**Who needs it**
- Owners of action cameras who want steady aerial pictures from a ready-built camera quadcopter.
- We sell online. Carrier damage and mistakes at first set-up cause most returns.

**Volume**
- 30,000 a year.

**Size and mass**
- 400 mm between diagonally opposite motors.
- Main body fits a carton bay of 370 x 370 x 120 mm; whatever the buyer attaches ships beside it.
- At most 1.7 kg ready to fly, camera included.

**Flight**
- Hovers for 0.33 h (about 20 minutes) with the camera.
- Full thrust at least 1.8 times the flying weight.
- Holds position and heading by satellite and compass. Obeys the owner's 2.4 GHz transmitter.

**Camera**
- Carries 0.2 kg. Camera body 59 x 41 x 21 mm (width, height, depth), with its buttons and sockets in reach.
- Camera holder joins by the usual action-camera fingers, 3 mm thick, on an M5 screw.
- Tilts by hand from level to at least 75 degrees down.
- Stays 20 mm clear of flat ground at every tilt.
- Rotor shake must not blur the picture.
- A six-pole outlet, 2 mm pitch, feeds a stabilised holder sold separately.

**Use and safety**
- Set up, and battery changed, without tools.
- Propellers and battery refuse a wrong fit.
- One button on top switches everything off.
- Lights visible from below show which way it faces.
- Service port covered against dust.
- Dry weather; grass and dusty ground.
- Survives a landing in which one side takes three times the flying weight.

**Maker**
- A consumer-electronics firm with moulding, machining, sheet-metal, die-casting, printing and board-assembly suppliers, and a trade in bought motors, cells, springs and fasteners.

The designer's answer:

**Lift, and the energy to keep it up**

The 400 mm diagonal puts the motors on a 283 mm square, and that caps the propeller. At 254 mm across, neighbouring discs clear each other by 29 mm; 279 mm would leave 4 mm. Going smaller costs flight time, because hover power rises roughly as the diameter falls. At 5,000 rpm and 0.06 N m, four 254 mm propellers take 126 W at the shafts. With 78% drive efficiency and 3 W for the boards that is 165 W. Propellers of 203 mm would need about 158 W at the shafts, and the same battery would last 0.32 h instead of 0.40 h.

At 5,000 rpm the rotors lift about 1.45 kg. The pieces and the camera tally to 1.51 kg, which takes 162 x (1.51 / 1.45)^1.5 + 3 = 175 W. Over 0.33 h, with a tenth left in the pack, that asks for 64 Wh. Three ordinary lithium polymer cells of 5.4 Ah at 11.1 V hold 60 Wh and would last 0.31 h; ordinary cells of 7 Ah would add 125 g and deepen case and belly by 9 mm. I take high-voltage cells instead, 6.4 Ah at 11.4 V, which put 73 Wh into the size and the 354 g of the 5.4 Ah ones. They charge to 4.35 V each, so protection board and charger must be the kind made for them.

Each motor must give 8 N. Four give 32 N, which is 1.9 times the weight at the 1.7 kg limit. I drive the propellers directly from outrunners with a 28 x 7 mm stator wound for 820 rpm/V. That winding gives 0.0116 N m per ampere, so 7 A holds 0.08 N m and 12 A peaks at 0.14 N m. A hover at 1.7 kg needs 0.07 N m. A gearbox would add noise and wear for torque that I already have.

I buy the stator wound, and turn the aluminium base and rotor top. Two 684 bearings carry the 4 mm shaft. Thrust pulls the rotor up, so a clip and shim under the lower bearing pass it through the balls to a shoulder in the base.

**A body that fits the carton**

Folding arms would make the smallest parcel, but they put four hinges between the motors and the gyroscopes. Fixed arms come to 334 x 329 mm over the pods and their screw lugs, inside the 370 mm bay, so the arms stay fixed. Separate arms bolted to a hub would need joints that hold each motor upright. I mould body and arms as two PC-ABS shells instead, with skins of 1.5 and 1.4 mm.

Closed together, the shells make each arm a box. Full thrust, 58 mm from the motor, where a vent leaves about 11 mm of the bottom skin, gives 8 x 58 / (11 x 1.4 x 21) = 1.4 MPa. Flight loads are therefore small, and handling and crashes set the wall. Ribs are 0.9 mm thick, about six tenths of the skin, to limit sink marks.

Two large mouldings never shrink quite alike; a difference of 0.1% over the 200 mm from centre to pod is 0.2 mm. Only the two flank bosses locate the shells, with 0.2 mm of play on the diameter. The other bosses have 0.7 mm, and the lip has 0.35 mm a side round the pods. Eighteen screws close the shells from below, out of sight from above.

Height decides the rest. On fixed legs the shaft tips stand 197 mm above the floor, against 120 mm in the carton, so the legs come off. With legs, propellers and camera mount off and the mast folded, the body is 100 mm high.

**Keeping the compass away from the current**

Satellite antenna and compass could lie under the hood, but there they sit over wires that carry up to 48 A. A fixed mast makes the packed body 157 mm high. A folding mast solves both: raised, it lifts the middle of the satellite board by 71 mm. The board stands upright in the folded head, so raising the mast by 90 degrees turns the antenna to the sky. A sprung ball in the hinge holds both ends of travel; whether it keeps the mast up against wind and shake in flight is still to be tested, and if it doesn't, its spring must be stiffer. The owner must remember to raise it. Left down, the compass could lead the aircraft astray into people, so the motors start only with the mast up. The compass chip on the satellite board has an accelerometer too, and the flight controller compares it with the one beside the gyroscopes: the two boards lie parallel with the mast up, and at 90 degrees with it down. If they are more than 10 degrees apart, or one doesn't answer, the motors stay off. The check runs only before the start, so it never stops them in flight.

**Belly: battery, legs and camera**

A battery hatch underneath would fight the camera for the belly, so the pack slides in from the tail until it meets its connector at the front. Its stepped nose allows one way in. A sprung hook drops behind the mouth's sill, and a thumb on its tab frees it. Tray, lid, latch and bay are flame-retardant PC-ABS, since they surround the cells. The case leaves 4.3 mm over a 25.5 mm stack, 17% for swelling.

One rail under the belly takes both legs and the camera mount. Each leg has a flat tongue between two springy prongs, and an off-centre key keeps it to its own side. The legs are PA6 with 30% glass for stiffness, cored from below as channels with 1.8 mm walls.

Three times 1.7 kg on one leg is 50 N. From a contact point 121 mm out it pries on a tongue held over 27 mm, from 5 to 32 mm out: 50 x 89 / 27 = 165 N at the tongue's tip. A grid of ribs under the rail leads that to four screws near the flanks.

The camera hangs on four hollow silicone balls of 1 N/mm. With a 0.2 kg camera and about 0.03 kg of plate, frame and screw on them, the mount bounces at 21 Hz, with a 0.1 kg camera at 28 Hz; the rotors hover at 83 Hz. Stiff rubber washers would pass that on. Two loose posts with wide-headed screws catch the mount if the balls let go. The frame swings 84 degrees each way until ribs stop it, and its lowest corner passes 23 mm above the floor, with the balls sagging 0.6 mm under the load. That sets the height of the legs.

**Boards and leads**

One central board for all four speed controllers would gather their heat under the hood and need three long phase wires to each motor. I lay a narrow 54 x 18 mm controller in each arm, above vents. The main board sits on the battery bay and spreads the current. Full thrust draws 4 x 12 = 48 A through a supply connector rated 30 A, 60 A at peak, so full thrust is for gusts and climbs; a hover takes 15 A, at 1.7 kg 18 A. A long climb could overheat that connector and the windings, so the speed controllers report their currents, and the flight controller allows a motor more than 7 A, averaged over a second, for 4 s in any 30 s. Then it lowers all four together until none draws more, 4 x 7 = 28 A at most, which still lifts 1.45 x 0.08 / 0.06 = 1.9 kg. If all the 137 - 110 = 27 W lost at the peak stayed in a motor's 12 g of copper, 4 s would warm it by 4 x 27 / (12 x 0.39) = 23 K; a heating test has to confirm both times.

The gyroscopes ride on a 3 mm steel plate on foam posts, at an estimated 40 Hz, still to be tested. All power and motor leads end in keyed plugs, soldered on at the bench. The mast's lead has slack and a plug, so the top lifts away for repair.

**Putting it together**

Bay, boards and controllers go into the lower shell from above, then motors, plugs and lights. The mast is built into the upper shell. The shells close, and the port flap and belly rail follow from outside. The buyer slides on legs and mount, spins on the propellers, pushes in the battery and raises the mast. Two propellers have left-hand threads and two right-hand, so running tightens them and a wrong one won't start.

**Check against the brief**

The mast check and the current limit are settings of the flight controller, with no shape in the model that follows. Until both are proven on the aircraft they hold up its release, for safety.

- Diagonal: 400 mm, met. Carton: 334 x 329 x 100 mm in a bay of 370 x 370 x 120 mm: met.
- Carrier damage: not shown yet. The shaft tips are the packed body's highest points, so the packing must hold it by the shells, and the packed carton needs a drop test.
- Mass: my budget is 1,140 g without the camera, but a tally of the pieces comes to about 1,310 g. With the camera that is 1.51 kg, 190 g under the limit, to be weighed.
- Thrust: 32 N is 2.2 times 1.51 kg, 1.8 asked: met by calculation at 11.4 V, for 4 s at a time. What a nearly empty pack still gives has to be worked out and measured.
- Hover: at the tallied 1.51 kg the pack gives 0.9 x 6.4 x 11.4 / 175 = 0.375 h: met by calculation, to be timed in flight. 0.33 h holds up to 1.64 kg, where a hover takes 162 x (1.64 / 1.45)^1.5 + 3 = 198 W; at the full 1.7 kg it would be 0.31 h.
- Camera: a pocket of 59.4 x 42.4 x 21.2 mm for the 59 x 41 x 21 mm body, 3 mm fingers on an M5 screw, and windows over shutter button, side button and sockets: size, finger joint and access met. Tilt 84 degrees, at least 75 asked: met. Ground clearance 23 mm, over the 20 mm asked: met. Picture shake to be tested.
- Outlet for the stabilised holder, lights and port cover: provided. The four lights are alike, so front and rear must be set to different colours over their signal leads before they show which way it faces. Position hold, radio control and switching off: to be tested. The receiver speaks DSMX; for owners whose transmitters don't, another receiver must be fitted.
- Set-up and battery change without tools, and refusal of wrong propellers and packs: met.
- One-sided landing: to be tested, above all the rail and its screws.
- Environment: the motors are open and unsealed, which dry weather allows; grass and dust to be tested.
- Volume: moulds and automatic lathes suit 30,000 a year.

design.py (build123d, millimetres) builds the pieces and their assembly, and ends with product, the parts list, where each made piece names the folder of its shop programs. Its other words: bodies: what moves as one, the first standing still; joins: how the copies of a body hold; joints: a tree, each at 0 in the pose drawn; after: joints that move first; holds_by: the pair that keeps a setting, or hand, or load; stops: copies that meet at the end of a range; followers: pushed along until they touch; springs: their two ends; cables: drawn only; order: each copy with the way it comes from, and how far; show: about six seconds of the product at work; comes_out: pulls right out; carries: the load of its use; yearly: how many are made in a year; spec: the ratings, loads, sizes and flows of such a product; aside: pushed off its place meanwhile; drives: what moves each axis; tools: tool points with their payload; balances: it walks, flies, swims or balances. Part 1 of 3:

FILE: design.py
import math
from functools import cache

from build123d import *


# The nose points to -y. Heights of the airframe count from the seam between the two shells.
SEAM = 153
MOTOR_XY = 141.5
WALL, UPPER_SKIN, LOWER_SKIN = 1.6, 1.5, 1.4
RIB = 0.9
DRAFT, SHUT_OFF = 1, 3  # the edges of a window, where the mould's halves shut on each other, lean more
ROOT_R, CORNER_R = 0.5, 0.75  # inside corners of the mouldings: at the roots of ribs and bosses, and between walls
SCREW_D, SCREW_L, SHORT_SCREW_L, SCREW_PILOT, SCREW_CLEAR = 2.2, 8, 6.5, 1.75, 2.5  # thread-forming screws
BOSS_D, WELL_D = 4.4, 4.8

# Fuselage. Outline: y, half width at the seam. Humps: y, foot, half width at the foot and at the top, top, crown, corner.
HULL_Y = (-131, -124, -111, -90, -63, -40, -15, 5, 25, 50, 70, 85, 95, 103)
HULL_HALF = (15.5, 18.5, 23.5, 31, 39.5, 44, 46.5, 47, 46, 43.5, 40, 35, 29, 22)
SHOULDER_HALF = (13.5, 16.5, 21, 27, 34, 38.5, 41, 41.5, 40.5, 38, 35, 30.5, 25, 19)
SHOULDER_TOP = (5.5, 7, 8.5, 9, 15, 22, 25.5, 26.5, 26, 24.5, 22, 18.5, 14, 9)
SHOULDER_CORNER = (2.5, 2.5, 3, 4, 7, 10, 12, 12, 12, 11, 10, 8, 6, 4)
BELLY_HALF = (11, 13, 17, 24.5, 31.5, 33.5, 34, 34, 34, 33.5, 32, 30, 26.5, 20)
BELLY_DEPTH = (7, 12, 21, 32, 38, 38, 38, 38, 38, 38, 38, 38, 38, 38)
BELLY = -max(BELLY_DEPTH)
HOOD = ((-131, 1, 13, 11, 7.5, 1, 2), (-124, 1, 16.5, 14.5, 9, 1.2, 2), (-112, 1, 21.5, 19, 12, 1.8, 2), (-100, 1, 27, 22.5, 15, 2.3, 2.5), (-73, 2, 34.5, 27, 22, 2.5, 2.5),
        (-45, 7, 36.5, 29.5, 27.5, 2.5, 2.5), (-15, 12, 37.5, 30.5, 31.5, 2.5, 2.5), (5, 13, 38, 31, 32.5, 2.5, 2.5), (30, 13, 38, 31, 33, 2.5, 2.5))
NOSE_PANEL = ((-122, 4, 9, 6, 7.5, 0.6, 3), (-115, 6, 13.5, 10.5, 12.4, 0.9, 3), (-105, 8, 17.5, 14, 15.2, 1.2, 3), (-92, 11, 20.5, 17, 18, 1.5, 3), (-68, 16, 23, 20, 22.4, 1.8, 3))
DECK = ((4, 15, 38.5, 27.5, 38, 2.5, 3), (35, 15, 37.5, 26.5, 38, 2.5, 3), (55, 13, 36, 25.5, 36.5, 2.5, 3), (72, 11, 33, 24.5, 33.5, 2.5, 3),
        (85, 7, 30, 23.5, 30, 2.5, 3), (94, 4, 25.5, 22, 26, 2.5, 3), (101, 2, 20, 17, 20, 2.5, 3), (107, 1, 15, 12, 11, 2, 3))
NOSE_Y, NOSE_R = -128.5, 42
TAIL_Y, MOUTH_Y = 100.5, 90  # ends of the upper and the lower shell
VALLEY_Y, VALLEY_Z, VALLEY_R = 19, 31, 105  # the curved valley of the cross vent, between hood and deck

# Arms: station from the motor axis, both edges at the seam, both edges of the top, height, depth.
FRONT_ARM = ((-136, -27.5, 28.5, -24.5, 17, 11, 19), (-122, -26.5, 23.5, -23.5, 14, 11, 18.5), (-100, -24.5, 17.5, -21.5, 10, 11, 17), (-76, -22, 13, -19.5, 7, 10.5, 15),
             (-50, -19.5, 10, -17, 4.5, 10, 12.5), (-24, -17, 8, -14.5, 3.5, 9.5, 10), (-9, -16, 7.5, -13.5, 3, 9, 9))
REAR_ARM = ((-172, -33, 26, -12, 21, 15, 21), (-160, -28, 30, -10, 25, 15, 21), (-143, -22.5, 33.5, -9, 29, 15, 20), (-116, -17.5, 31.5, -8, 27.5, 14.5, 18), (-86, -13.5, 25, -7, 22, 13, 16),
            (-55, -11, 19.5, -6, 17, 11.5, 13), (-24, -9.5, 15, -5.5, 12.5, 10, 10), (-9, -9, 13.5, -5, 11, 9, 9))
FRONT_HEADING, REAR_HEADING = -27, 45
POD_R, POD_TOP, POD_BOTTOM = 23, 13, -11
POD_MOUTH_R = 18
LUG_AT, LUG_W, LUG_TOP, LUG_BOTTOM = 25.5, 5.6, 9, -2
BLEND = 3.5
SPINE = 4.5  # how far an arm's middle passes beside its motor

# Shell screws and their wells
NECK_SCREW, ROOT_SCREW = -29, -109
NOSE_SCREW, FLANK_SCREW, TAIL_SCREW = (10, -113), (37.5, 0), (29.8, 77)
WELL_FLOOR, SPIGOT = -WALL, 1.2
# Step joint all round the seam: the upper shell's lip lies in a rebate of the lower one
REBATE_Z, REBATE_WALL, LIP_Z, LIP_T, LIP_PLAY = -1.5, 0.7, -1.3, 0.8, 0.1
# The two flank bosses locate the shells; the other bosses, the screws and the lip round the pods leave room for unequal shrinkage
LOCATING_PLAY, BOSS_PLAY, SHELL_CLEAR, POD_PLAY = 0.2, 0.7, 2.8, 0.35
FEED_WEB, FEED_POST = ((35, 7), 1.4), ((0, -6), 4)  # where the shells are gated, clear of the seam

# Vents in the top: first place, step, count, size
FRONT_VENTS = ((29.2, -73), (-0.85, -6.1), 5, (2.5, 3.8))
REAR_VENTS, REAR_VENT_GROWTH = ((29.6, 56), (0.6, -5.8), 5, (3.4, 3.2)), 0.35
LAST_VENT = ((29.9, 29.5), (34.6, 27.8), (35.4, 20.8), (33.4, 21))
CROSS_VENT_W, CROSS_VENT_SPANS = 2.6, ((-26, -13), (-10.5, 10.5), (13, 26))
SILL_Z = VALLEY_Z + 0.7  # the cross vent's sill ends in a land and not in a feather edge
ARM_RIBS, ARM_VENTS = (-38, -51.5, -78, -92), (-58, -62, -66, -70, -84)
ARM_RIB_L, PLUG_NOTCH, PIN_ROOM = 46, 14, 3.5

# Power button and the flap of the service port
BUTTON_Y, BUTTON_W, BUTTON_TOP, BUTTON_SEAT, BUTTON_TRAVEL = 6.5, 19, 32.4, 27.5, 0.3
BUTTON_PLAY = 0.6  # under the shell, so that the shell never holds the switch down
SWITCH_W, SWITCH_H, PLUNGER_D, PLUNGER_H, PLUNGER_GRIP = 6, 3.5, 3.5, 9, 2.6  # 6 x 6 tactile switch
PORT_X, PORT_Y, PORT_TURN, PORT_LEAN = -45.4, -30, 186, 14.5
PORT_W, PORT_H, FLAP_W, FLAP_H, FLAP_T, FLAP_GRIP = 14, 11, 27, 13, 1, 2.6
FLAP_CATCH, FLAP_LIP, STRAP, STRAP_D, STRAP_L = 1.9, 0.5, (-10.3, 4.2), 1.8, 11

# Mast: outline of its +x half as (x, y, corner radius), and its top
MAST_OUTLINE = ((6.4, 28, 0), (6.4, 77.5, 7), (21, 84, 8), (21, 98, 6), (13, 104.5, 12))
MAST_TOP = ((24, -5, 32, 27, 38, 2.5, 3), (35, -5, 32, 26.5, 38, 2.5, 3), (55, -5, 32, 26, 36.5, 2.5, 3), (72, -5, 32, 26, 33.5, 2.5, 3),
            (85, -5, 32, 26, 30, 2.5, 3), (94, -5, 32, 26, 26.5, 2.5, 3), (101, -5, 32, 26, 21, 2.5, 3), (108, -5, 32, 26, 11, 2.5, 3))
MAST_WALL, MAST_GAP, MAST_DRAFT = 1.4, 0.3, 0.6
HEAD_DISH, HEAD_DISH_R = (95, 35), 8.5
HINGE_Y, HINGE_Z, KNUCKLE_R, MAST_SWING = 36.5, 32.8, 4.8, 90
HEAD_RIM, RAMP_Y = 3.4, (76.5, 79.5)
RECESS_FLOOR = 25.5
FRAME_W, FRAME_Y, FRAME_TOP, FRAME_SLOT, FRAME_SLOT_Y = 20, (26.8, 50), 37.8, 13.2, 31.3
STOP_W, STOP_Y = 8, (30.6, 31.65)  # the mast's stop leans in, so that only its top edge is met
FRAME_SCREW = (7, 29.3)
GATE_WINDOW = (4.6, 3.2, 3)  # at the foot of the recess, for the stub of the hinge frame's gate
PIN_D, PIN_L, PIN_PLAY = 2, 20, 0.1  # the walls of the recess shut the pin in
BALL_D, BALL_PLAY, DIMPLE, DIMPLE_ANGLE, CAM_W = 4, 0.2, 1.2, 130, 4.6  # ball detent
DIMPLE_LEAD = 6  # each dimple lies so far beyond its stop, so that the ball presses the mast against it
DETENT_SEAT, DETENT_D, DETENT_WIRE, DETENT_FREE = 15, 3.6, 0.55, 13.5
BALL_Z = HINGE_Z - (BALL_D / 2 + (KNUCKLE_R - DIMPLE) * math.sin(math.radians(DIMPLE_ANGLE / 2))) / math.sin(math.radians(DIMPLE_ANGLE / 2 - DIMPLE_LEAD))
DETENT_L = round(BALL_Z - math.sqrt((BALL_D / 2) ** 2 - (DETENT_D / 2 - DETENT_WIRE) ** 2) - DETENT_SEAT, 2)
MAST_CABLE, MAST_PLUG_HOLE = (3.5, 42), (5, 8.5)  # the hole lets the lead's plug through
HEAD_SCREW, HEAD_BOSS = (12.5, 96.5), 14
GPS_Y, GPS_W, GPS_H, GPS_T, GPS_PLUG = 88.5, 30, 20, 1, (3.4, 6.3)
PATCH_W, PATCH_T = 18, 4
SHIELD_Y, SHIELD_W, SHIELD_H, SHIELD_T, SHIELD_PAD = 84.3, 22, 14, 0.3, (9.5, -7.5)

# Motor, from the underside of its base
MOTOR_SEAT, SEAT_T = 4, 2
MOTOR_HOLES = ((8, 0), (-8, 0), (0, 9.5), (0, -9.5))  # the standard 16 / 19 foot, M3
MOTOR_TURN, MOTOR_SCREW_D, MOTOR_SCREW_L = 45, 3, 6
FOOT_D, FOOT_T, FOOT_VENT_D, FOOT_VENT_R = 27, 4.5, 4.5, 10
SHOULDER_D, TUBE_D, TUBE_H, TUBE_BORE = 12.4, 11, 18.5, 7.6
BEARING_D, BEARING_BORE, BEARING_W, INNER_RING_D = 9, 4, 4, 5.6  # size 684
BEARING_SEAT_D = BEARING_D - 0.01  # N7
STATOR_Z, STATOR_D, STATOR_H, SLOTS = 10.5, 28, 7, 12
LEAD_Z = 6.4
AIR_GAP, POLES, MAGNET_H, MAGNET_W, MAGNET_PLAY = 0.3, 14, 8, 5.3, 0.1
MAGNET_TOP = STATOR_Z + (STATOR_H + MAGNET_H) / 2
BELL_D, RING_T, RING_Z, RING_TOP = 34, 1, 9.5, 21
BOND = 0.04  # play for the adhesive, on the diameter
BELL_TOP, WEB_Z, RIM_TOP, RIM_BORE, SPIGOT_Z = 26, 22, 24.2, 28.8, 16
BELL_HUB_D, BELL_HUB_TOP = 10, 28.5
SPOKES, SPOKE_W, WINDOW_R, WINDOW_CORNER = 6, 3.8, 13.3, 1.6
SEAT_D, SEAT_GRIP = 5.4, 0.018
COLLAR_D, COLLAR_TOP, RELIEF_D, RELIEF_W, SHAFT_TOP, SHAFT_END = 8, 30.5, 4.6, 2, 40, -2.2
SHIM_D, SHIM_T, CLIP_T, CLIP_D, GROOVE_D, GROOVE_W = 5.5, 0.3, 0.6, 7, 3.2, 0.7  # the shim is picked to set the end play
NUT_THREAD_L, NUT_DRILL_L = 11, 13.5

# Light under each pod
CHAMBER_R, LEDGE_Z = 15, -3
LENS_R, LENS_BOTTOM, LENS_WALL, FINGER_W, FINGER_T, LENS_BARB, LENS_BARB_Z = 18, -16.5, 1.4, 5, 1.2, 0.6, LEDGE_Z + 0.25
LIGHT_Z, LIGHT_D, LIGHT_T, LIGHT_PLUG = -8.5, 22, 1, (-6, 0)

# Boards and their leads
ESC_U, ESC_Z, ESC_L, ESC_W, ESC_T, ESC_HOLES = -77, -4.5, 54, 18, 1.2, ((-23.5, 0), (-1, 6.3))
ESC_SUPPLY, ESC_SIGNAL, ESC_MOTOR = ((-23.5, -6), (-23.5, 6)), (-18, 0), 12.5
MAIN_Z, MAIN_T, MAIN_W, MAIN_Y, MAIN_TAB = 4, 1.6, 62, (-58, 44), (-39.5, 14)
MAIN_HOLES, MAIN_REST = ((24, -34), (16.5, 39.5)), (0, -5)
MAIN_SUPPLY = (0, -49, -90)  # the middle of a socket's pins, and the way that it faces
ARM_SUPPLIES, ARM_SIGNALS = ((20, -50.5, -90), (-20, -50.5, -90), (-23.5, 35, 180), (23.5, 35, 0)), ((27.6, -43), (-27.6, -43), (-27.6, 17.5), (27.6, 17.5))
MAIN_GPS, MAIN_RECEIVER, MAIN_IMU, MAIN_GIMBAL = (7, 38), (-8, 38), (0, -6.5), (25, -22)
# AMASS connectors: width, height, pitch, poles; then, from the socket's pins, its back, its mouth, the foot of the nose, the plug's end; and which half has the nose
XT60, XT30, MR30 = (15.6, 8.2, 7.2, 2, -1.9, 16.4, 9, 28, "plug"), (10.2, 5.2, 5, 2, 4, 14.1, 8.3, 21, "socket"), (11.9, 5.3, 3.5, 3, 4.2, 13.2, 7.4, 22.5, "plug")
SHROUD, NOSE_GRIP, CUP_L = 0.7, 0.01, 3
IMU_Y, IMU_W, IMU_T, IMU_PLUG, BAROMETER = -22, 22, 1, (0, -7), (-6.8, 3)
IMU_PAD_W, IMU_PAD_T, IMU_WEIGHT_T, BAROMETER_COVER = 5, 6, 3, (6, 7, 4)  # 13 g on four posts of soft foam: about 40 Hz, half the rotors' 83
BOARD_CORNER, WIRE_HOLE, XT60_HOLE, XT30_HOLE = 1.5, 1.6, 2.7, 1.9
RECEIVER_Y, RECEIVER = 58, (23, 20, 6.5)

# Battery and its bay
PACK_W, PACK_Y, PACK_Z, PACK_SPLIT, PACK_WALL, PACK_DRAFT = 49.8, -66, (-34, -1.6), -8, 1.3, 0.7
PACK_NOSE_W, PACK_NOSE_Y, PACK_NOSE_Z = 34, -76, -14.5
CAP_W, CAP_Y, CAP_Z = 58, (MOUTH_Y + 0.2, 103.5), (BELLY, -0.4)
PACK_EDGE, CAP_EDGE = PACK_WALL + CORNER_R, (1.2, 0.8)
CELL, CELL_Y, CELL_TAB = (45, 136, 8.5), 10, 4  # the case leaves the stack 17% to swell
CELL_PAD, CELL_PAD_X = (8, 60, 5), 17  # soft foam along the cells' edges, where they swell least; the lid squeezes it to 4.3
GUARD_W, GUARD_T, GUARD_RIB_H, PACK_RIB, LEAD_IN = 40, 1.6, 12, 1.3, 1.4
PLUG_W, PLUG_H, BLADE_X, BLADE_L, SOCKET_L, SOCKET_SCREW = 24, 8, 8, 7, 12, (16, -83)
FLANGE_W, FLANGE_T, FLANGE_PLAY = 29, 2, 0.1
LATCH_TRAVEL, LATCH_T, LATCH_STEM_Y, LATCH_STEM_D, SLEEVE_Z = 2.4, 1.6, 89.5, 4, -19
HOOK_W, HOOK_Y, HOOK_Z = 12, (81.7, 86.5), -36
TAB_W, TAB_Y, TAB_Z = 18, (92.6, 98.2), -41.5
LATCH_SPRING_D, LATCH_WIRE, LATCH_FREE = 6.4, 0.5, 18
RAIL_X, RAIL_TOP = 15, PACK_Z[0] - 0.2
BAY_W, BAY_Y, ROOF_Z, BAY_WALL, BAY_WALL_Z = 53.8, (PACK_NOSE_Y - WALL, 70), (-1.2, 0.4), 1.6, (-15, -10)
BAY_SCREWS, BAY_WINDOWS, BAY_RIB_X = ((34.5, -74), (34.5, 26)), ((38, -45, -9), (27, -1, 44), (17, -70, -51)), 11

# Belly rail and the fixed camera mount
BELLY_SCREWS, HEAD_SINK = ((0, -54), (0, -20), (25, 3.5), (-25, 3.5), (25, 56.5), (-25, 56.5)), 2.2
RAIL_RIB, RAIL_RIB_H, RAIL_RIB_X, RAIL_RIB_STEP = 1.5, 9.5, (21.6, 28.4), 7
PLATE_T, SLIDE_GAP, CATCH_PLAY = 2, 0.2, 0.35
WING_W, WING_Y, WING_STOP_Y, SOCKET_W, SOCKET_Y = 34, -67, -15, 64, (-1, 61)
MOUNT_Y, MOUNT_W, MOUNT_L, HOOKS_Y, CLAW_L = -38, 64, 56, 18, 10
CATCH_Y, CATCH_H = -63, 1.8
DAMPERS, DAMPER_D, DAMPER_NECK, DAMPER_H, DAMPER_WALL, DAMPER_LIP = (25.5, 21), 12, 6.2, 10, 1.3, 1.1
TETHER_HOLE, TETHER_HEAD, TETHER_PLAY = 6.4, 8, 2  # anti-drop posts, which touch nothing until the dampers stretch so far
TILT_DROP, EYE_R, PRONG_T, PRONG_PITCH, EYE_HOLE = 11, 7.5, 3, 6.2, 5.3  # GoPro finger mount
TILT_SWING, TILT_NUT, TILT_NUT_H = 84, 8, 4.7
CAMERA, CAGE_WALL, CAGE_DROP, CAGE_DRAFT = (59, 21, 41), 2, 9, 0.55  # GoPro HERO3 and HERO4
CAGE_LIP, CAGE_HOOK_W, HEADROOM = 1.3, 12, 1.4  # the shutter button passes under the top wall
SHUTTER_X, SHUTTER_WINDOW, SIDE_WINDOW = -17, (17, 14), (31, 13)
CAMERA_PAD, CAMERA_PAD_X = (20, 12, 2), 14
GIMBAL_Y, GIMBAL_SOCKET, GIMBAL_PANEL = -75, (17, 5, 8), 2

# Legs, from the floor. Arch rows: x, rim, top, then middle and half width of the front and of the rear arch.
ARCH = ((50, 108.6, 120.6, 16, 11.5, 46.5, 8), (60, 107, 119.5, 13, 9, 46, 6.5), (70, 101.5, 115, 9.5, 7.8, 45.5, 5.5),
        (82, 91, 106, 4, 7.5, 45, 5.5), (92, 76, 93, -2, 7.7, 44.5, 5.5), (100, 56, 79, -8, 8, 44, 5.5), (106, 28, 63.5, -13.5, 8.5, 43.5, 6),
        (109, 1.5, 53, -16.5, 8.5, 43.5, 6), (113, -20, 37.5, -21, 8, 43, 6), (117, -38, 18.5, -25, 7.5, 42.5, 6), (121, -54, -5, -28.5, 7, 42.5, 6))
LEG_WALL, LEG_RIB = 1.8, 2
RIM_LAND = (-0.6, 0.9, 1, 1, 0.45)  # from the fourth row down to the skid
LEG_Y, LEG_TOE = 30, 3.3
LEG_BAR_X, LEG_BAR_W, LEG_BAR_L, LEG_BAR_H = 47.5, 21, 52, 12.7
BAR_BRACES = (((38, 16), (57, 5.5)), ((38, 24), (57, 22.5)), ((38, 39.5), (57, 40.5)), ((38, 45), (57, 51.5)))
ARCH_BRACES = ((58, 22), (67, 3), (77, 13), (86, -5))
SKID = ((110, -121), (121.5, -116.5), (123, -70), (123, 45), (121, 85), (109.5, 98), (109.5, -70))
SKID_Z, SKID_H = 1.5, 6.5
PAD_X, PAD_Y, PAD_L, PAD_W, PAD_T = 115.5, (-66, 60), 30, 7, 6
TONGUE_Z, TONGUE_T, TONGUE_W, TONGUE_TIP = ARCH[0][1], 6.4, 31, 5  # slide lock
TONGUE_ROOT, TONGUE_GROOVES, GROOVE_STEP, TONGUE_GROOVE_W = LEG_BAR_X - LEG_BAR_W / 2 + 3, 6, 4.6, 2
KEY_Y, KEY_W, KEY_H = LEG_Y + 1.5 * GROOVE_STEP, 1.3, 3.5  # off centre, so that a leg goes in on its own side only
PRONG_Y, PRONG_W, PRONG_TIP, BARB_X, BARB = 21, 2.2, 9, 15, 1

# Propellers, from the blades' axis. Rows: radius, leading and trailing edge, pitch angle, thickness, camber.
BLADE = ((3, -5, 5, 0, 3.6, 0), (10, -5.5, 5.5, 8, 3.6, 0), (20, -6.5, 6.5, 24, 3.4, 0.3), (30, -8, 9, 27, 3, 0.7), (45, -9.5, 12, 22, 2.6, 1), (60, -10, 12.5, 17, 2.3, 1.1),
         (80, -10, 12, 13, 2, 1), (100, -8.5, 10, 10.5, 1.7, 0.8), (115, -6.5, 8, 9, 1.4, 0.6), (129, -4, 5, 8, 1.2, 0.4))
PROP_R, PROP_Z = 127, 41
BLADE_EDGE, EDGE_BULGE = 0.8, 0.25
HUB_D, HUB_BELOW, HUB_ABOVE = 15, 6.5, 3.5
NUT_SLEEVE_D, NUT_HEAD_D, NUT_HEAD_H, NUT_DOME_R = 9, 11.5, 7.5, 5
PROP_THREAD, PROP_PITCH = 6, 1  # M6; left-hand on the clockwise rotors A
PROP_ANGLES = (37, 19, 153, 67)
BELL_ANGLES = (7, 5, 40, 32)


def ease(rows, count, inset=0):
    """Rows at even steps, on curves that pass through the given ones and never overshoot them."""
    steps = [math.hypot(b[0] - a[0], (b[-3] - a[-3]) / 2) for a, b in zip(rows, rows[1:])]
    rates = [[(v - u) / h for u, v in zip(a, b)] for a, b, h in zip(rows, rows[1:], steps)]
    slopes = [rates[0], *([2 * p * q / (p + q) if p * q > 0 else 0 for p, q in zip(a, b)] for a, b in zip(rates, rates[1:])), rates[-1]]
    out = []
    for i in range(count):
        s, k = inset + i * (sum(steps) - 2 * inset) / (count - 1), 0
        while k < len(steps) - 1 and s > steps[k]:
            s, k = s - steps[k], k + 1
        t, h = s / steps[k], steps[k]
        out.append([(1 + 2 * t) * (1 - t) ** 2 * a + t * (1 - t) ** 2 * h * p + t * t * (3 - 2 * t) * b + t * t * (t - 1) * h * q
                    for a, b, p, q in zip(rows[k], rows[k + 1], slopes[k], slopes[k + 1])])
    return out


def arch_section(x, foot, foot0, foot1, top0, top1, top, crown, corner, below):
    """Two leaning flanks, two round corners and a crowned top; the flanks run on below the foot."""
    peak, sides = Vector(x, (top0 + top1) / 2, top + crown / 3), []
    for y, y_top in ((foot0, top0), (foot1, top1)):
        start, knee = Vector(x, y, foot), Vector(x, y_top, top - crown)
        up, over = knee - start, peak - knee
        before = knee - up * min(corner / up.length, 0.75)
        sides.append([start - up * (below / up.Z), start, (start + before) / 2, before, knee, knee + over * min(corner / over.length, 0.6)])
    poles = [*sides[0], peak, *sides[1][::-1]]
    return Wire([Edge.make_bspline(poles, [0, 0, 0, *range(11), 10, 10, 10], 3), Edge.make_line(poles[-1], poles[0])])


def hump(rows, wall=0, at=Plane.XY, count=16):
    """A smooth body along X through rows (x, foot, foot0, foot1, top0, top1, top, crown, corner); with a wall, the room inside it."""
    rows, sections = ease(rows, count, wall), []
    for k, (x, foot, foot0, foot1, top0, top1, top, crown, corner) in enumerate(rows):
        a, b = rows[max(k - 1, 0)], rows[min(k + 1, count - 1)]
        slope = [(v - u) / (b[0] - a[0]) for u, v in zip(a, b)]
        high, drop = top - crown - foot, wall * math.hypot(1, slope[6])
        lean0, lean1 = (top0 - foot0) / high, (top1 - foot1) / high
        foot0 += wall * math.hypot(1, lean0, (slope[2] + slope[4]) / 2)
        foot1 -= wall * math.hypot(1, lean1, (slope[3] + slope[5]) / 2)
        sections.append(at * arch_section(x, foot, foot0, foot1, foot0 + lean0 * (high - drop), foot1 + lean1 * (high - drop), top - drop, crown, max(corner - 0.8 * wall, 1), 2 + wall))
    return Solid.make_loft(sections)


LENGTHWISE = Plane(origin=(0, 0, 0), x_dir=(0, 1, 0), z_dir=(0, 0, 1))
LENGTHWISE_DOWN = Plane(origin=(0, 0, 0), x_dir=(0, 1, 0), z_dir=(0, 0, -1))
UP, DOWN = (0, 0, 1), (0, 0, -1)
BASE = (Align.CENTER, Align.CENTER, Align.MIN)
HUNG = (Align.CENTER, Align.CENTER, Align.MAX)
FRONT = Location((MOTOR_XY, -MOTOR_XY, 0), FRONT_HEADING)
REAR = Location((MOTOR_XY, MOTOR_XY, 0), REAR_HEADING)
# front left, front right, rear right, rear left
PODS = [FRONT, Location((-MOTOR_XY, -MOTOR_XY, 0), 180 - FRONT_HEADING), Location((-MOTOR_XY, MOTOR_XY, 0), 180 - REAR_HEADING), REAR]


SPINES = [place * Location((0, side * SPINE)) for place, side in zip(PODS, (-1, 1, -1, 1))]


def pairs(*spots):
    """Each (x, y) and its twin on the other side."""
    return [(side * x, y) for x, y in spots for side in (1, -1)]


def on(place, x, y=0, z=0):
    return (place * Location((x, y, z))).position


def plate(w, l, r, x=0, y=0, z=0):
    """A level rectangle with round corners."""
    with BuildSketch(Plane.XY.offset(z)) as outline:
        with Locations((x, y)):
            RectangleRounded(w, l, r) if r else Rectangle(w, l)
    return outline.sketch


def span(w, y0, y1, r, z):
    return plate(w, y1 - y0, r, 0, (y0 + y1) / 2, z)


def symmetric(half, z, grow=0):
    """A level outline from the corners (x, y, radius) of its +x half, front to rear."""
    corners = [*half, *((-x, y, r) for x, y, r in half[::-1] if x)]
    with BuildSketch(Plane.XY.offset(z)) as outline:
        Polygon(*(c[:2] for c in corners), align=None)
        for x, y, r in corners:
            if r:
                fillet(outline.vertices().sort_by_distance((x, y, 0))[0], r)
        if grow:
            offset(amount=grow, kind=Kind.INTERSECTION)
    return outline.sketch


def centred(rows):
    return [(y, foot, -half, half, -top_half, top_half, *rest) for y, foot, half, top_half, *rest in rows]


def both_sides(*shapes):
    return [*shapes, *(s.mirror(Plane.YZ) for s in shapes)]


def post(d, z0, z1, draft=DRAFT, at=(0, 0)):
    """A round post of diameter d at z0, which narrows toward z1; a negative draft widens it."""
    high = abs(z1 - z0)
    return Solid.make_cone(d / 2, d / 2 - high * math.tan(math.radians(draft)), high, Plane((*at, z0), z_dir=(0, 0, z1 - z0)))


def rib(a, b, thick, z0, z1, draft=0.6):
    """A straight rib between two spots of the plan, so thick at z0, which thins toward z1."""
    run = Vector(b) - Vector(a)
    foot = Location(Vector(a) + run / 2 + (0, 0, z0), math.degrees(math.atan2(run.Y, run.X))) * plate(run.length, thick, 0)
    return Solid.extrude_taper(foot.face(), (0, 0, z1 - z0), draft)


def pilot(at, z, deep, side, screw=SCREW_L):
    """The hole for a thread-forming screw, from z up (side 1) or down; beyond the screw's full thread its core pin has draft."""
    straight = min(deep, screw - 2)
    hole = Solid.make_cylinder(SCREW_PILOT / 2, straight + 1, Plane((*at, z - side), z_dir=(0, 0, side)))
    return hole + post(SCREW_PILOT, z + side * straight, z + side * deep, 0.7, at) if deep > straight else hole


def corners(part, hollow=True):
    """The sharp edges where two faces meet in an inside corner, or else in an outside one."""
    seen, found = {}, ShapeList()
    for face in part.faces():
        for edge in face.edges():
            normal = face.normal_at(edge @ 0.5)
            if edge in seen and normal.cross(seen[edge]).dot(edge % 0.5) * (-1 if hollow else 1) > 0.5:
                found.append(edge)
            seen[edge] = normal
    return found


def roots(room):
    """The edges along which the ribs and bosses just drawn meet the skin, less those across a rib's end."""
    return room.edges(Select.NEW).filter_by(lambda e: e.length > 1.5 * RIB)


def level(edges, *heights):
    """Those that lie flat at one of these heights."""
    return edges.filter_by(lambda e: any(all(abs((e @ t).Z - z) < 0.001 for t in (0, 0.5, 1)) for z in heights))


def pod(side, wall=0):
    """Half of the bulging barrel round a motor; it runs on past the seam."""
    end = (POD_TOP if side > 0 else -POD_BOTTOM) - wall
    r, knee = POD_R - wall, POD_R - wall - (2.5 if side > 0 else 1.5)
    with BuildPart() as barrel:
        with BuildSketch(Plane.XZ):
            with BuildLine():
                Bezier((r, -2 * side), (r, side * end * 0.45), (knee + 1, side * end * 0.95), (knee - 2.5 + wall / 2, side * end))
                Polyline((knee - 2.5 + wall / 2, side * end), (0, side * end), (0, -side * (6 + wall)), (r, -side * (6 + wall)), (r, -2 * side))
            make_face()
        revolve()
    return barrel.part


def arms(side, wall=0):
    out = []
    for rows, place in ((FRONT_ARM, FRONT), (REAR_ARM, REAR)):
        if side > 0:
            limb = hump([(u, 0, v0, v1, t0, t1, high, 1.5, 4) for u, v0, v1, t0, t1, high, _ in rows], wall, count=12)
        else:
            limb = hump([(u, 0, v0, v1, v0 + deep / 3.5, v1 - deep / 3.5, deep, 1.5, 5) for u, v0, v1, _, _, _, deep in rows], wall, count=12).mirror(Plane.XY)
        out.append(place * limb)
    return both_sides(*out)


def plan_trim(side, tail, wall=0):
    """What rounds the nose and ends the tail, leaning in from the seam."""
    high = 45
    with BuildPart() as trim:
        with BuildSketch(Plane.XY.offset(-side * 6)) as foot:
            with BuildLine():
                RadiusArc((-35, NOSE_Y + 18.5 + wall), (35, NOSE_Y + 18.5 + wall), -NOSE_R)
                Polyline((35, NOSE_Y + 18.5 + wall), (70, -90), (70, tail - wall + 0.2), (-70, tail - wall + 0.2), (-70, -90), (-35, NOSE_Y + 18.5 + wall))
            make_face()
        extrude(amount=high + 6, dir=(0, 0, side), taper=2)
    return trim.part


def valley(way, wall=0):
    """The cone that ends the hood (way -1) or begins the deck (way 1)."""
    lean, r, deep = way * 0.6, VALLEY_R + way * wall * 1.2, 35 + 1.5 * wall
    return Solid.make_cone(r - deep * lean, r + 15 * lean, deep + 15, Plane((0, VALLEY_Y - VALLEY_R, VALLEY_Z - deep), x_dir=(0, -1, 0)))


@cache
def upper_form(wall=0):
    shoulder = [(y, 0, half, top_half, top, min(3, top / 5), corner) for y, half, top_half, top, corner in zip(HULL_Y, HULL_HALF, SHOULDER_HALF, SHOULDER_TOP, SHOULDER_CORNER)]
    with BuildPart() as form:
        add(hump(centred(shoulder), wall, LENGTHWISE, 24))
        add(hump(centred(HOOD), wall, LENGTHWISE) & valley(-1, wall))
        add(hump(centred(NOSE_PANEL), wall, LENGTHWISE, 12))
        add(hump(centred(DECK), wall, LENGTHWISE) - valley(1, wall))
        add(plan_trim(1, TAIL_Y, wall), mode=Mode.INTERSECT)
        add(arms(1, wall))
        with Locations(*PODS):
            add(pod(1, wall))
    return form.part


@cache
def lower_form(wall=0):
    belly = [(y, 0, half, low_half, deep, 0, 4.5) for y, half, low_half, deep in zip(HULL_Y, HULL_HALF, BELLY_HALF, BELLY_DEPTH)]
    with BuildPart() as form:
        add(hump(centred(belly), wall, LENGTHWISE_DOWN, 24))
        add(plan_trim(-1, MOUTH_Y, wall), mode=Mode.INTERSECT)
        add(arms(-1, wall))
        with Locations(*PODS):
            add(pod(-1, wall))
    return form.part


def blended(form, side):
    """The form cut off just past the seam, with the arms blended into fuselage and pods."""
    with BuildPart() as skin:
        add(form)
        split(bisect_by=Plane.XY.offset(-1.5 * side), keep=Keep.TOP if side > 0 else Keep.BOTTOM)
        limbs = skin.faces().filter_by(GeomType.BSPLINE).filter_by(lambda f: abs(f.center().X) > 55)
        fillet(limbs.edges().filter_by(lambda e: e.bounding_box().size.Z > 1), BLEND)
    return skin.part


@cache
def lower_skin():
    return blended(lower_form(), -1)


@cache
def seam_edges():
    """The lower shell's outline at the floor of its rebate, anticlockwise."""
    face = section(lower_skin(), Plane.XY.offset(REBATE_Z), mode=Mode.PRIVATE).face()
    return (face if face.normal_at().Z > 0 else -face).outer_wire().order_edges()


def within_seam(inset, z0, z1, at_pods=0):
    """All that lies so far inside that outline, and so much further round the pods; it narrows upward by its draft."""
    edges, outlines = seam_edges(), []

    def inward(edge, t):
        return Vector(UP).cross(edge % t)

    def further(p):
        beyond = (math.hypot(abs(p.X) - MOTOR_XY, abs(p.Y) - MOTOR_XY) - POD_R) / (BLEND / 2)
        return at_pods * min(max(1 - beyond, 0), 1)

    for z in (z0, z1):
        far = inset + (z - z0) * math.tan(math.radians(0.6))
        joints = [b @ 0 + (inward(a, 1) + inward(b, 0)) * (far + further(b @ 0)) / (1 + inward(a, 1).dot(inward(b, 0))) for a, b in zip(edges[-1:] + edges, edges)]
        curves = []
        for edge, start, end in zip(edges, joints, joints[1:] + joints):
            count = 3 + int(edge.length / 6)
            between = [edge @ (k / count) + inward(edge, k / count) * (far + further(edge @ (k / count))) for k in range(1, count)]
            curves.append(Edge.make_spline([start, *between, end], parameters=list(range(count + 1))))
        outlines.append(Wire(curves).moved(Location((0, 0, z - REBATE_Z))))
    return Solid.make_loft(outlines, ruled=True)


PORT = Location((PORT_X, PORT_Y, 0), PORT_TURN)
FLAP = PORT * Rotation(0, 90 - PORT_LEAN, 0) * Rotation(0, 0, 90)
SHELL_SCREWS = [*((on(s, NECK_SCREW), 8) for s in SPINES), *((on(s, ROOT_SCREW), deep) for s, deep in zip(SPINES, (9.3, 9.3, 12.3, 12.3))),
                *((Vector(p), 8.3) for p in pairs(NOSE_SCREW)), *((Vector(p), 19) for p in pairs(FLANK_SCREW)), *((Vector(p), 15) for p in pairs(TAIL_SCREW))]


def lug(top):
    """The screw lug at the tip of a pod."""
    with BuildPart() as ear:
        with BuildSketch(Plane.XY.offset(-math.copysign(1, top))):
            with Locations((LUG_AT - 3, 0)):
                SlotCenterToCenter(6, LUG_W)
        extrude(amount=abs(top) + 1, dir=(0, 0, top), taper=DRAFT)
    return ear.part


def recess(grow):
    """The bed of the mast and its hinge frame, larger all round by grow."""
    with BuildPart() as bed:
        extrude(symmetric(MAST_OUTLINE, WALL - grow, MAST_GAP + grow), amount=42, dir=UP, taper=-MAST_DRAFT)
        extrude(span(60, 0, RAMP_Y[0] - 2.5 - grow, 0, RECESS_FLOOR - grow), amount=30, dir=DOWN, taper=-2, mode=Mode.SUBTRACT)
        extrude(span(FRAME_W + 2 * (MAST_GAP + grow), FRAME_Y[0] - MAST_GAP - grow, FRAME_Y[1] + MAST_GAP + grow, 1 + grow, RECESS_FLOOR - grow), amount=20, taper=-MAST_DRAFT)
        # open to the tail
        extrude(span(2 * (MAST_OUTLINE[3][0] + MAST_GAP + grow) - 0.4, 92, 115, 0, WALL - grow), amount=40, taper=-MAST_DRAFT)
    return bed.part


def vent(x, y, size, turn, floor):
    with BuildPart() as slot:
        with BuildSketch(Plane.XY.offset(floor)):
            with Locations((x, y)):
                RectangleRounded(size[0] - 0.3, size[1] - 0.3, 0.6, rotation=turn)
        extrude(amount=22, taper=-DRAFT)
    return slot.part


@cache
def upper_outside():
    with BuildPart() as shell:
        add(blended(upper_form(), 1))
        with Locations(*PODS):
            add(lug(LUG_TOP))
        # a flat seat for the port's flap
        extrude(FLAP * span(FLAP_W, -1.2, FLAP_H, 2, 0), amount=-1.2, taper=-10)
        with Locations(*PODS):
            add(post(2 * POD_MOUTH_R, 5, POD_TOP + 2, -DRAFT), mode=Mode.SUBTRACT)
        # mast recess, with the detent's well and the holes for cable and screws
        add(recess(0), mode=Mode.SUBTRACT)
        add(post(BALL_D + 3, BALL_Z + 0.6, RECESS_FLOOR - 1, -DRAFT, (0, HINGE_Y)))
        add(post(BALL_D + BALL_PLAY, BALL_Z + 0.7, DETENT_SEAT, 0.55, (0, HINGE_Y)), mode=Mode.SUBTRACT)
        with Locations(*((*p, RECESS_FLOOR) for p in pairs(FRAME_SCREW))):
            Cylinder(SCREW_CLEAR / 2, 5, mode=Mode.SUBTRACT)
        extrude(plate(*MAST_PLUG_HOLE, 1.5, MAST_CABLE[0], MAST_CABLE[1] + 3.2, RECESS_FLOOR + 1), amount=3.5, dir=DOWN, mode=Mode.SUBTRACT)
        extrude(plate(BUTTON_W + 0.5, BUTTON_W + 0.5, 3.5, 0, BUTTON_Y, BUTTON_SEAT - 1), amount=8, taper=-0.7, mode=Mode.SUBTRACT)
        # vents
        with BuildSketch(Plane.XY.offset(15)) as last:
            Polygon(*LAST_VENT[::-1], align=None)
            fillet(last.vertices(), 0.7)
        slots = [extrude(amount=22, dir=UP, taper=-DRAFT, mode=Mode.PRIVATE)]
        for ((x, y), (dx, dy), count, (w, l)), growth, turn, floor in ((FRONT_VENTS, 0, -8, 4), (REAR_VENTS, REAR_VENT_GROWTH, -15, 14)):
            slots += [vent(x + k * dx, y + k * dy, (w + k * growth, l), turn, floor) for k in range(count)]
        slots = both_sides(*slots)
        for x0, x1 in CROSS_VENT_SPANS:
            turn = [math.degrees(math.asin(-x / VALLEY_R)) for x in (x1, x0)]
            for behind, floor in ((1.2, VALLEY_Z - 5), (0.2, SILL_Z)):
                with BuildSketch(Plane.XY.offset(VALLEY_Z - 6)):
                    with BuildLine():
                        inner = CenterArc((0, VALLEY_Y - VALLEY_R), VALLEY_R + behind, 90 + turn[0], turn[1] - turn[0])
                        outer = CenterArc((0, VALLEY_Y - VALLEY_R), VALLEY_R + 0.9 + CROSS_VENT_W, 90 + turn[0], turn[1] - turn[0])
                        Line(inner @ 0, outer @ 0)
                        Line(inner @ 1, outer @ 1)
                    make_face()
                slot = extrude(amount=15, dir=UP, taper=-DRAFT, mode=Mode.PRIVATE)
                slots.append(slot.split(Plane.XY.offset(floor)))
        add(slots, mode=Mode.SUBTRACT)
    return shell.part


@cache
def upper_inside():
    """The room under the upper shell, and all below the seam."""
    with BuildPart() as room:
        add(upper_form(UPPER_SKIN))
        add(recess(WALL), mode=Mode.SUBTRACT)
        add(post(BALL_D + 3, DETENT_SEAT - WALL, RECESS_FLOOR, -0.6, (0, HINGE_Y)), mode=Mode.SUBTRACT)
        extrude(plate(BUTTON_W + 3, BUTTON_W + 3, 4.7, 0, BUTTON_Y, BUTTON_SEAT), amount=8, taper=-DRAFT, mode=Mode.SUBTRACT)
        extrude(plate(*GATE_WINDOW[:2], 0.5, 0, FRAME_Y[0] - 1, RECESS_FLOOR - WALL - 0.1), amount=WALL + 0.1 + GATE_WINDOW[2], taper=SHUT_OFF + 1)
        # screw bosses and a rib along each arm
        bosses = [post(BOSS_D, 0, deep + 6, -0.6, (p.X, p.Y)) for p, deep in SHELL_SCREWS]
        necks, shoulders, nose, flank, tail = bosses[:4], bosses[4:8], bosses[8:10], bosses[10:12], bosses[12:]
        for spine, z, *ends in zip(SPINES, (6.5, 6.5, 7, 7), necks, shoulders):
            add(spine * rib((ROOT_SCREW, 0), (NECK_SCREW, 0), RIB, z, z + 9, -DRAFT) + ends, mode=Mode.SUBTRACT)
            fillet(roots(room), ROOT_R)
        add(flank, mode=Mode.SUBTRACT)
        fillet(roots(room), ROOT_R)
        add(nose + tail, mode=Mode.SUBTRACT)
        Box(420, 420, 40, align=HUNG)
        # the lip ends beside the battery's mouth
        with BuildPart(mode=Mode.PRIVATE) as lip:
            add(within_seam(REBATE_WALL + LIP_PLAY, LIP_Z, 12, POD_PLAY - LIP_PLAY))
            add(within_seam(REBATE_WALL + LIP_PLAY + LIP_T, LIP_Z, 12, POD_PLAY - LIP_PLAY), mode=Mode.SUBTRACT)
            extrude(span(2 * TAIL_SCREW[0] + 6, MOUTH_Y - 5, TAIL_Y, 0, 13), amount=15, dir=DOWN, mode=Mode.SUBTRACT)
        add(lip.part, mode=Mode.SUBTRACT)
        (x, y), thick = FEED_WEB
        add(both_sides(rib((x, y), (x + 11, y), thick, LIP_Z, 30, -0.55)), mode=Mode.SUBTRACT)
        # the port, and the slot for the flap's strap
        for v, w, high in ((0, PORT_W - PORT_H * math.tan(math.radians(SHUT_OFF)), PORT_H), (STRAP[0], STRAP_D + 0.4, STRAP[1] + 1.5)):
            extrude(PORT * plate(8, w, 0, -3, v, high), amount=high + 2, dir=DOWN, taper=-SHUT_OFF)
        add([pilot((p.X, p.Y), 0, deep, 1) for p, deep in [*SHELL_SCREWS, *((on(p, LUG_AT), LUG_TOP + 0.5) for p in PODS)]])
    return room.part


def make_upper_shell():
    with BuildPart() as shell:
        add(upper_outside())
        add(upper_inside(), mode=Mode.SUBTRACT)
    return shell.part


@cache
def lower_outside():
    with BuildPart() as shell:
        add(lower_skin())
        with Locations(*PODS):
            add(lug(LUG_BOTTOM))
            Cylinder(CHAMBER_R + 2 * WALL, MOTOR_SEAT + 1, align=BASE)
        # light chamber under each motor seat, with the holes for the motor
        chamber = post(2 * CHAMBER_R, MOTOR_SEAT - SEAT_T, POD_BOTTOM - 1, -DRAFT)
        with Locations(*PODS):
            add(chamber.fillet(CORNER_R, level(chamber.edges(), MOTOR_SEAT - SEAT_T)), mode=Mode.SUBTRACT)
            Cylinder(CLIP_D / 2 + 0.6, 2 * MOTOR_SEAT + 1, mode=Mode.SUBTRACT)
        with Locations(*(p * Rotation(0, 0, MOTOR_TURN) for p in PODS)):
            with Locations(*MOTOR_HOLES):
                Cylinder(1.7, 2 * MOTOR_SEAT + 1, mode=Mode.SUBTRACT)
        # wells for the shell screws
        add([post(WELL_D, WELL_FLOOR, BELLY, -0.6, (p.X, p.Y)) for p, _ in SHELL_SCREWS], mode=Mode.SUBTRACT)
        with Locations(*(p for p, _ in SHELL_SCREWS), *(on(p, LUG_AT) for p in PODS)):
            Cylinder(SHELL_CLEAR / 2, 5, mode=Mode.SUBTRACT)
        # vents under the speed controllers
        with BuildSketch(*(Plane(s).offset(-10.5) for s in SPINES)):
            with Locations(*((u, 0) for u in ARM_VENTS)):
                RectangleRounded(1.8, 11, 0.7)
        extrude(amount=9, dir=DOWN, taper=-DRAFT, mode=Mode.SUBTRACT)
        # belly: seat of the gimbal socket, bosses for the rail's screws and the foot of the sprue
        extrude(plate(GIMBAL_SOCKET[0] + 8, GIMBAL_SOCKET[1] + 7, 2, 0, GIMBAL_Y, BELLY + 4), amount=4, dir=DOWN, taper=3)
        extrude(plate(GIMBAL_SOCKET[0] + SLIDE_GAP, GIMBAL_SOCKET[1] + SLIDE_GAP, 0, 0, GIMBAL_Y, BELLY - 1), amount=6, mode=Mode.SUBTRACT)
        add([post(d, WELL_TOP, BELLY + 0.5, -DRAFT, p) for p, d in (*((p, BOSS_D + 0.4) for p in BELLY_SCREWS), FEED_POST)])
        add([pilot(p, WELL_TOP, SCREW_L - 1.2, 1) for p in BELLY_SCREWS], mode=Mode.SUBTRACT)
    return shell.part

@cache
def lower_inside():
    # the room in the lower shell, and all above the seam
    with BuildPart() as room:
        add(lower_form(LOWER_SKIN))
        # cross ribs in the arms, notched for the speed controllers, and their bosses; the ribs' ends back the upper shell's lip
        with BuildPart(mode=Mode.PRIVATE) as ribs:
            with BuildSketch(Plane.XY.offset(-0.2)):
                with Locations(*((u, 0) for u in ARM_RIBS)):
                    Rectangle(RIB, ARM_RIB_L)
            extrude(amount=19, dir=DOWN, taper=-0.6)
            # the rib under the motor's socket bears the board
            for u, w, below in zip(ARM_RIBS, (PLUG_NOTCH, *[ESC_W + 0.6] * 3), (0, 0, PIN_ROOM, PIN_ROOM)):
                extrude(plate(6, w, 0, u, 0, ESC_Z - below), amount=10, taper=-3, mode=Mode.SUBTRACT)
            add([post(BOSS_D, ESC_Z, -20, -0.6, (ESC_U + u, v)) for u, v in ESC_HOLES])
        all_ribs = Part([solid for spine in SPINES for solid in (spine * ribs.part).solids()])
        add(all_ribs, mode=Mode.SUBTRACT)
        fillet(roots(room), ROOT_R)
        add(within_seam(REBATE_WALL, REBATE_Z, 1) - (all_ribs & within_seam(REBATE_WALL + 2 * LIP_PLAY + LIP_T, REBATE_Z, 1)))
        Box(420, 420, 40, align=BASE)
        # motor seats, with windows for the lens's barbs and the light's lead
        with Locations(*PODS):
            add(post(2 * (CHAMBER_R + WALL), MOTOR_SEAT, POD_BOTTOM, -DRAFT), mode=Mode.SUBTRACT)
        fillet(roots(room), CORNER_R)
        with BuildSketch(*(Plane(p).offset(LEDGE_Z) for p in PODS)):
            with PolarLocations(CHAMBER_R + 0.8, 3, 90, 270):
                Rectangle(3.6, FINGER_W + 2)
        extrude(amount=MOTOR_SEAT - LEDGE_Z + 1, taper=-3)
        # screw wells, each with a socket for the upper shell's boss; those in the flanks are tied to them
        tie = rib((FLANK_SCREW[0] + 3, FLANK_SCREW[1]), (FLANK_SCREW[0] + 14, FLANK_SCREW[1]), RIB, REBATE_Z - 1.5, BELLY, -0.6)
        add(Part() + [*(post(WELL_D + 2.4, SPIGOT, BELLY, -0.6, (p.X, p.Y)) for p, _ in SHELL_SCREWS), *both_sides(tie)], mode=Mode.SUBTRACT)
        fillet(roots(room), ROOT_R)
        add([post(BOSS_D + (LOCATING_PLAY if (abs(p.X), p.Y) == FLANK_SCREW else BOSS_PLAY), 0, SPIGOT + 1, -8, (p.X, p.Y)) for p, _ in SHELL_SCREWS])
        # rear bosses of the bay, bosses of the belly rail, and ties to the flanks over the legs' prongs
        add([*(post(BOSS_D, ROOF_Z[0], BELLY, -0.6, p) for p in pairs(BAY_SCREWS[1])), *(post(BOSS_D, RAIL_TOP - 0.3, BELLY, -DRAFT, p) for p in BELLY_SCREWS),
             *both_sides(*(rib((PACK_W / 2 + 0.8, y), (PACK_W, y), RIB, BELLY + 12, BELLY, -0.6) for y in (LEG_Y - PRONG_Y, LEG_Y + PRONG_Y)))], mode=Mode.SUBTRACT)
        fillet(roots(room), ROOT_R)
        # the rails that the battery slides on
        with BuildSketch(Plane.XY.offset(RAIL_TOP)):
            with Locations(*pairs((RAIL_X, (PACK_Y + MOUTH_Y) / 2))):
                Rectangle(RIB, MOUTH_Y - PACK_Y)
        extrude(amount=3, dir=DOWN, taper=-3, mode=Mode.SUBTRACT)
        fillet(roots(room).sort_by(SortBy.LENGTH)[-4:], ROOT_R)
        # front bosses of the bay, tied to the flanks
        tie = rib(Vector(BAY_SCREWS[0]) + (0, 1.5), Vector(BAY_SCREWS[0]) + (4, 12), RIB, REBATE_Z - 1.5, BELLY, -0.6)
        add(both_sides(post(BOSS_D, ROOF_Z[0], BELLY, -0.6, BAY_SCREWS[0]), tie), mode=Mode.SUBTRACT)
        add([pilot(tuple(on(s, ESC_U + u, v))[:2], ESC_Z, deep, -1) for s in SPINES for (u, v), deep in zip(ESC_HOLES, (10, 7))])
        add([pilot(p, ROOF_Z[0], deep, -1) for at, deep in zip(BAY_SCREWS, (13, 19)) for p in pairs(at)])
        # flat ledge for the ears of the gimbal socket
        extrude(plate(GIMBAL_SOCKET[0] + 4, GIMBAL_SOCKET[1] + 3, 1, 0, GIMBAL_Y, BELLY + GIMBAL_PANEL), amount=5, taper=-3)
        # mouth of the bay; its sill is the latch's catch, and has a lead-in behind
        extrude(span(PACK_W + 0.4, MOUTH_Y - 6, MOUTH_Y + 6, 0, RAIL_TOP + 0.05), amount=36, taper=-SHUT_OFF)
        with BuildSketch(Plane.YZ):
            Polygon((MOUTH_Y - 2.1, RAIL_TOP + 0.05), (MOUTH_Y, RAIL_TOP - 2.05), (MOUTH_Y, RAIL_TOP + 0.05), align=None)
        extrude(amount=PACK_W / 2 + 0.2, both=True)
    return room.part


def make_lower_shell():
    with BuildPart() as shell:
        add(lower_outside())
        add(lower_inside(), mode=Mode.SUBTRACT)
    return shell.part


def make_power_button():
    stem_end, flange = MAIN_Z + MAIN_T + PLUNGER_H - PLUNGER_GRIP, BUTTON_SEAT - BUTTON_PLAY
    with BuildPart() as button:
        extrude(plate(BUTTON_W, BUTTON_W, 3.3, z=flange), amount=BUTTON_TOP - flange, taper=DRAFT)
        chamfer(button.edges().group_by(Axis.Z)[-1], 1.6, 0.7, reference=button.faces().sort_by(Axis.Z)[-1])
        extrude(plate(BUTTON_W + 2.4, BUTTON_W + 2.4, 4.5, z=flange - 1.2), amount=1.2)
        extrude(plate(BUTTON_W - 2.6, BUTTON_W - 2.6, 2, z=flange - 1.2), amount=BUTTON_TOP - flange - 0.3, taper=DRAFT, mode=Mode.SUBTRACT)
        # hollow stem, slit so that its jaws spring onto the switch's plunger
        add(post(PLUNGER_D + 2, stem_end, BUTTON_TOP - 1, -0.6))
        fillet(level(corners(button.part), BUTTON_TOP - 1.5), CORNER_R)
        fillet(level(corners(button.part), flange), ROOT_R)
        add(post(PLUNGER_D - 0.6, stem_end, BUTTON_TOP - 1.4, 0.6), mode=Mode.SUBTRACT)
        with Locations((0, 0, stem_end)):
            Cylinder(PLUNGER_D / 2 - 0.04, PLUNGER_GRIP, align=BASE, mode=Mode.SUBTRACT)
        extrude(plate(PLUNGER_D + 4, 1.2, 0, z=stem_end), amount=4.5, taper=DRAFT, mode=Mode.SUBTRACT)
    return button.part


def make_port_flap():
    """Lies with its outer face up, its lower edge along x. A nail lifts it by the ridge; its lips snap behind the upper shell's wall, and its barbed strap keeps it."""
    middle, side, deep = PORT_H / 2 + 0.5, PORT_W / 2, FLAP_CATCH + 1.3
    with BuildPart() as flap:
        extrude(span(FLAP_W, 0, FLAP_H, 2, 0), amount=FLAP_T, taper=25)
        extrude(span(FLAP_W - 3, 0.5, 2, 0.6, FLAP_T), amount=FLAP_GRIP - FLAP_T, taper=5)
        with BuildSketch() as stopper:
            with Locations((0, middle)):
                Trapezoid(PORT_W - 0.1 + (PORT_H - 0.8) * math.tan(math.radians(SHUT_OFF)), PORT_H - 0.8, 90 - SHUT_OFF)
            fillet(stopper.vertices(), 1)
        extrude(amount=deep, dir=DOWN, taper=DRAFT)
        with BuildSketch(Plane.XZ.offset(-middle - 1)):
            Polygon((side - 1, -FLAP_CATCH), (side - 1, -deep), (side - 0.3, -deep), (side + FLAP_LIP, -FLAP_CATCH - 0.3), (side + FLAP_LIP, -FLAP_CATCH), align=None)
            mirror(about=Plane.YZ)
        extrude(amount=2.5, both=True)
        extrude(plate(PORT_W - 2.8, PORT_H - 3.5, 0.5, 0, middle), amount=4, dir=DOWN, taper=-2, mode=Mode.SUBTRACT)
        add([post(STRAP_D + 0.2, 0, -STRAP_L, 0.55, STRAP), post(STRAP_D + 1.6, 2.6 - STRAP_L, -STRAP_L - 0.2, 20, STRAP)])
    return flap.part


def finger_way():
    """What bounds a finger of the lens; it narrows toward the barb, as the mould's halves shut along its sides."""
    return Solid.extrude_taper(plate(FINGER_W + 0.5, 9, 0, 0, CHAMBER_R + 1, POD_BOTTOM - 2).face(), (0, 0, 14), SHUT_OFF)


def make_lens():
    # a clear dome under each pod
    spigot = CHAMBER_R + 0.05
    with BuildPart() as lens:
        with BuildSketch(Plane.XZ):
            with BuildLine():
                Polyline((0, LENS_BOTTOM), (0, LENS_BOTTOM + LENS_WALL))
                TangentArc((0, LENS_BOTTOM + LENS_WALL), (spigot - FINGER_T, POD_BOTTOM - 1.4), tangent=(1, 0))
                Polyline((spigot - FINGER_T, POD_BOTTOM - 1.4), (spigot - FINGER_T, POD_BOTTOM), (LENS_R, POD_BOTTOM), (LENS_R - 0.05, POD_BOTTOM - 1.1))
                TangentArc((0, LENS_BOTTOM), (LENS_R - 0.05, POD_BOTTOM - 1.1), tangent=(1, 0))
            make_face()
        revolve()
        for turn in (0, 180):
            # a short wall centres the lens, a springy finger holds it
            with BuildSketch(Plane.XZ.rotated((0, 0, turn - 50))):
                Polygon((spigot - FINGER_T, POD_BOTTOM), (spigot, POD_BOTTOM), (spigot - 0.05, POD_BOTTOM + 2), (spigot - FINGER_T + 0.05, POD_BOTTOM + 2), align=None)
            revolve(revolution_arc=100)
            with BuildSketch(Plane.YZ.rotated((0, 0, turn))):
                Polygon((spigot - FINGER_T - 0.6, POD_BOTTOM - 2), (spigot - 0.4, POD_BOTTOM - 2), (spigot - 0.25, LENS_BARB_Z), (spigot + LENS_BARB, LENS_BARB_Z), (spigot + LENS_BARB, LENS_BARB_Z + 0.4),
                        (spigot - 0.5, LENS_BARB_Z + 2.4), (spigot - FINGER_T - 0.2, LENS_BARB_Z + 2.4), align=None)
            add(extrude(amount=FINGER_W, both=True, mode=Mode.PRIVATE) & finger_way().rotate(Axis.Z, turn))
        # the core's way to each barb
        with Locations((0, spigot + 2.15, POD_BOTTOM - 2), (0, -spigot - 2.15, POD_BOTTOM - 2)):
            Box(FINGER_W + 1, 5, 6, mode=Mode.SUBTRACT)
        add(post(BOSS_D, LIGHT_Z, LENS_BOTTOM + 0.7, -DRAFT))
        with Locations((0, 0, LIGHT_Z)):
            Hole(SCREW_PILOT / 2, 6.5)
    return lens.part


STEM_RIM = HINGE_Z - KNUCKLE_R


def knuckle_trim(r):
    """What rounds the front of the mast about the hinge."""
    tangent = (HINGE_Y - r * math.sin(math.radians(15)), HINGE_Z + r * math.cos(math.radians(15)))
    with BuildPart() as trim:
        with BuildSketch(Plane.YZ):
            with BuildLine():
                RadiusArc((HINGE_Y - r, HINGE_Z), tangent, r)
                Polyline(tangent, (tangent[0] + 15, tangent[1] + 15 * math.tan(math.radians(15))), (20, 48), (20, -5), (HINGE_Y - r - 1, -5), (HINGE_Y - r, HINGE_Z))
            make_face()
        extrude(amount=30, both=True)
    return trim.part


def under_mast(drop=0):
    """All below the mast's rim, which runs round the knuckle, along the stem and down a ramp to the head."""
    rear = [(RAMP_Y[0] - drop, STEM_RIM - drop), (RAMP_Y[1] - drop, HEAD_RIM - drop), (140, HEAD_RIM - drop), (140, -30), (0, -30)]
    with BuildPart() as under:
        with BuildSketch(Plane.YZ):
            with BuildLine():
                if drop:
                    Polyline(*rear, (0, STEM_RIM - drop), close=True)
                else:
                    arc = CenterArc((HINGE_Y, HINGE_Z), KNUCKLE_R, 185, 85)
                    Polyline(arc @ 1, *rear, (0, (arc @ 0).Y), arc @ 0)
            make_face()
        extrude(amount=60, both=True)
    return under.part


def dimple(angle):
    """The detent's cone in the knuckle's cam, which faces the ball at that angle of the mast."""
    way, high = Vector(DOWN).rotate(Axis.X, -angle), DIMPLE + 0.4
    return Solid.make_cone(0, high * math.tan(math.radians(DIMPLE_ANGLE / 2)), high, Plane(Vector(0, HINGE_Y, HINGE_Z) + way * (KNUCKLE_R - DIMPLE), (1, 0, 0), way))


def head_dish(wall=0):
    """The shallow hollow across the mast's head."""
    return Solid.make_cylinder(HEAD_DISH_R + wall, 60, Plane((-30, *HEAD_DISH), z_dir=(1, 0, 0)))


def hinge_bore(d, length=40):
    return Solid.make_cylinder(d / 2, length, Plane((-length / 2, HINGE_Y, HINGE_Z), z_dir=(1, 0, 0)))


@cache
def mast_outside():
    with BuildPart() as mast:
        extrude(symmetric(MAST_OUTLINE, HEAD_RIM - 1.4), amount=40, dir=UP, taper=MAST_DRAFT)
        add(hump(centred(MAST_TOP), 0, LENGTHWISE), mode=Mode.INTERSECT)
        add(knuckle_trim(KNUCKLE_R), mode=Mode.SUBTRACT)
        add(head_dish(), mode=Mode.SUBTRACT)
        # finger groove across the head
        with BuildSketch(Plane.XY.offset(21)):
            with Locations((0, 99)):
                SlotOverall(21, 1.6)
        extrude(amount=5, taper=-3, mode=Mode.SUBTRACT)
    return mast.part


@cache
def mast_inside():
    # the room in the mast and all below it
    with BuildPart() as room:
        extrude(symmetric(MAST_OUTLINE, HEAD_RIM - 2.4, -MAST_WALL), amount=40, dir=UP, taper=MAST_DRAFT)
        add(hump(centred(MAST_TOP), MAST_WALL, LENGTHWISE), mode=Mode.INTERSECT)
        add(knuckle_trim(KNUCKLE_R - MAST_WALL), mode=Mode.SUBTRACT)
        add(head_dish(MAST_WALL), mode=Mode.SUBTRACT)
        extrude(plate(23.5, 4, 1.8, 0, 99, 19.8), amount=6, taper=-3, mode=Mode.SUBTRACT)
        extrude(span(CAM_W, HINGE_Y - KNUCKLE_R - 1, HINGE_Y + 2.8, 0, STEM_RIM - 1), amount=12, taper=-0.6, mode=Mode.SUBTRACT)
        add([post(BOSS_D, HEAD_BOSS, 30, -DRAFT, p) for p in pairs(HEAD_SCREW)], mode=Mode.SUBTRACT)
        add(under_mast())
        add(dimple(-DIMPLE_LEAD))
        add([pilot(p, HEAD_BOSS, SHORT_SCREW_L, 1, SHORT_SCREW_L) for p in pairs(HEAD_SCREW)])
    return room.part


def make_mast():
    with BuildPart() as mast:
        add(mast_outside())
        add(mast_inside(), mode=Mode.SUBTRACT)
        add([hinge_bore(PIN_D + 0.2), dimple(MAST_SWING + DIMPLE_LEAD)], mode=Mode.SUBTRACT)
    return mast.part
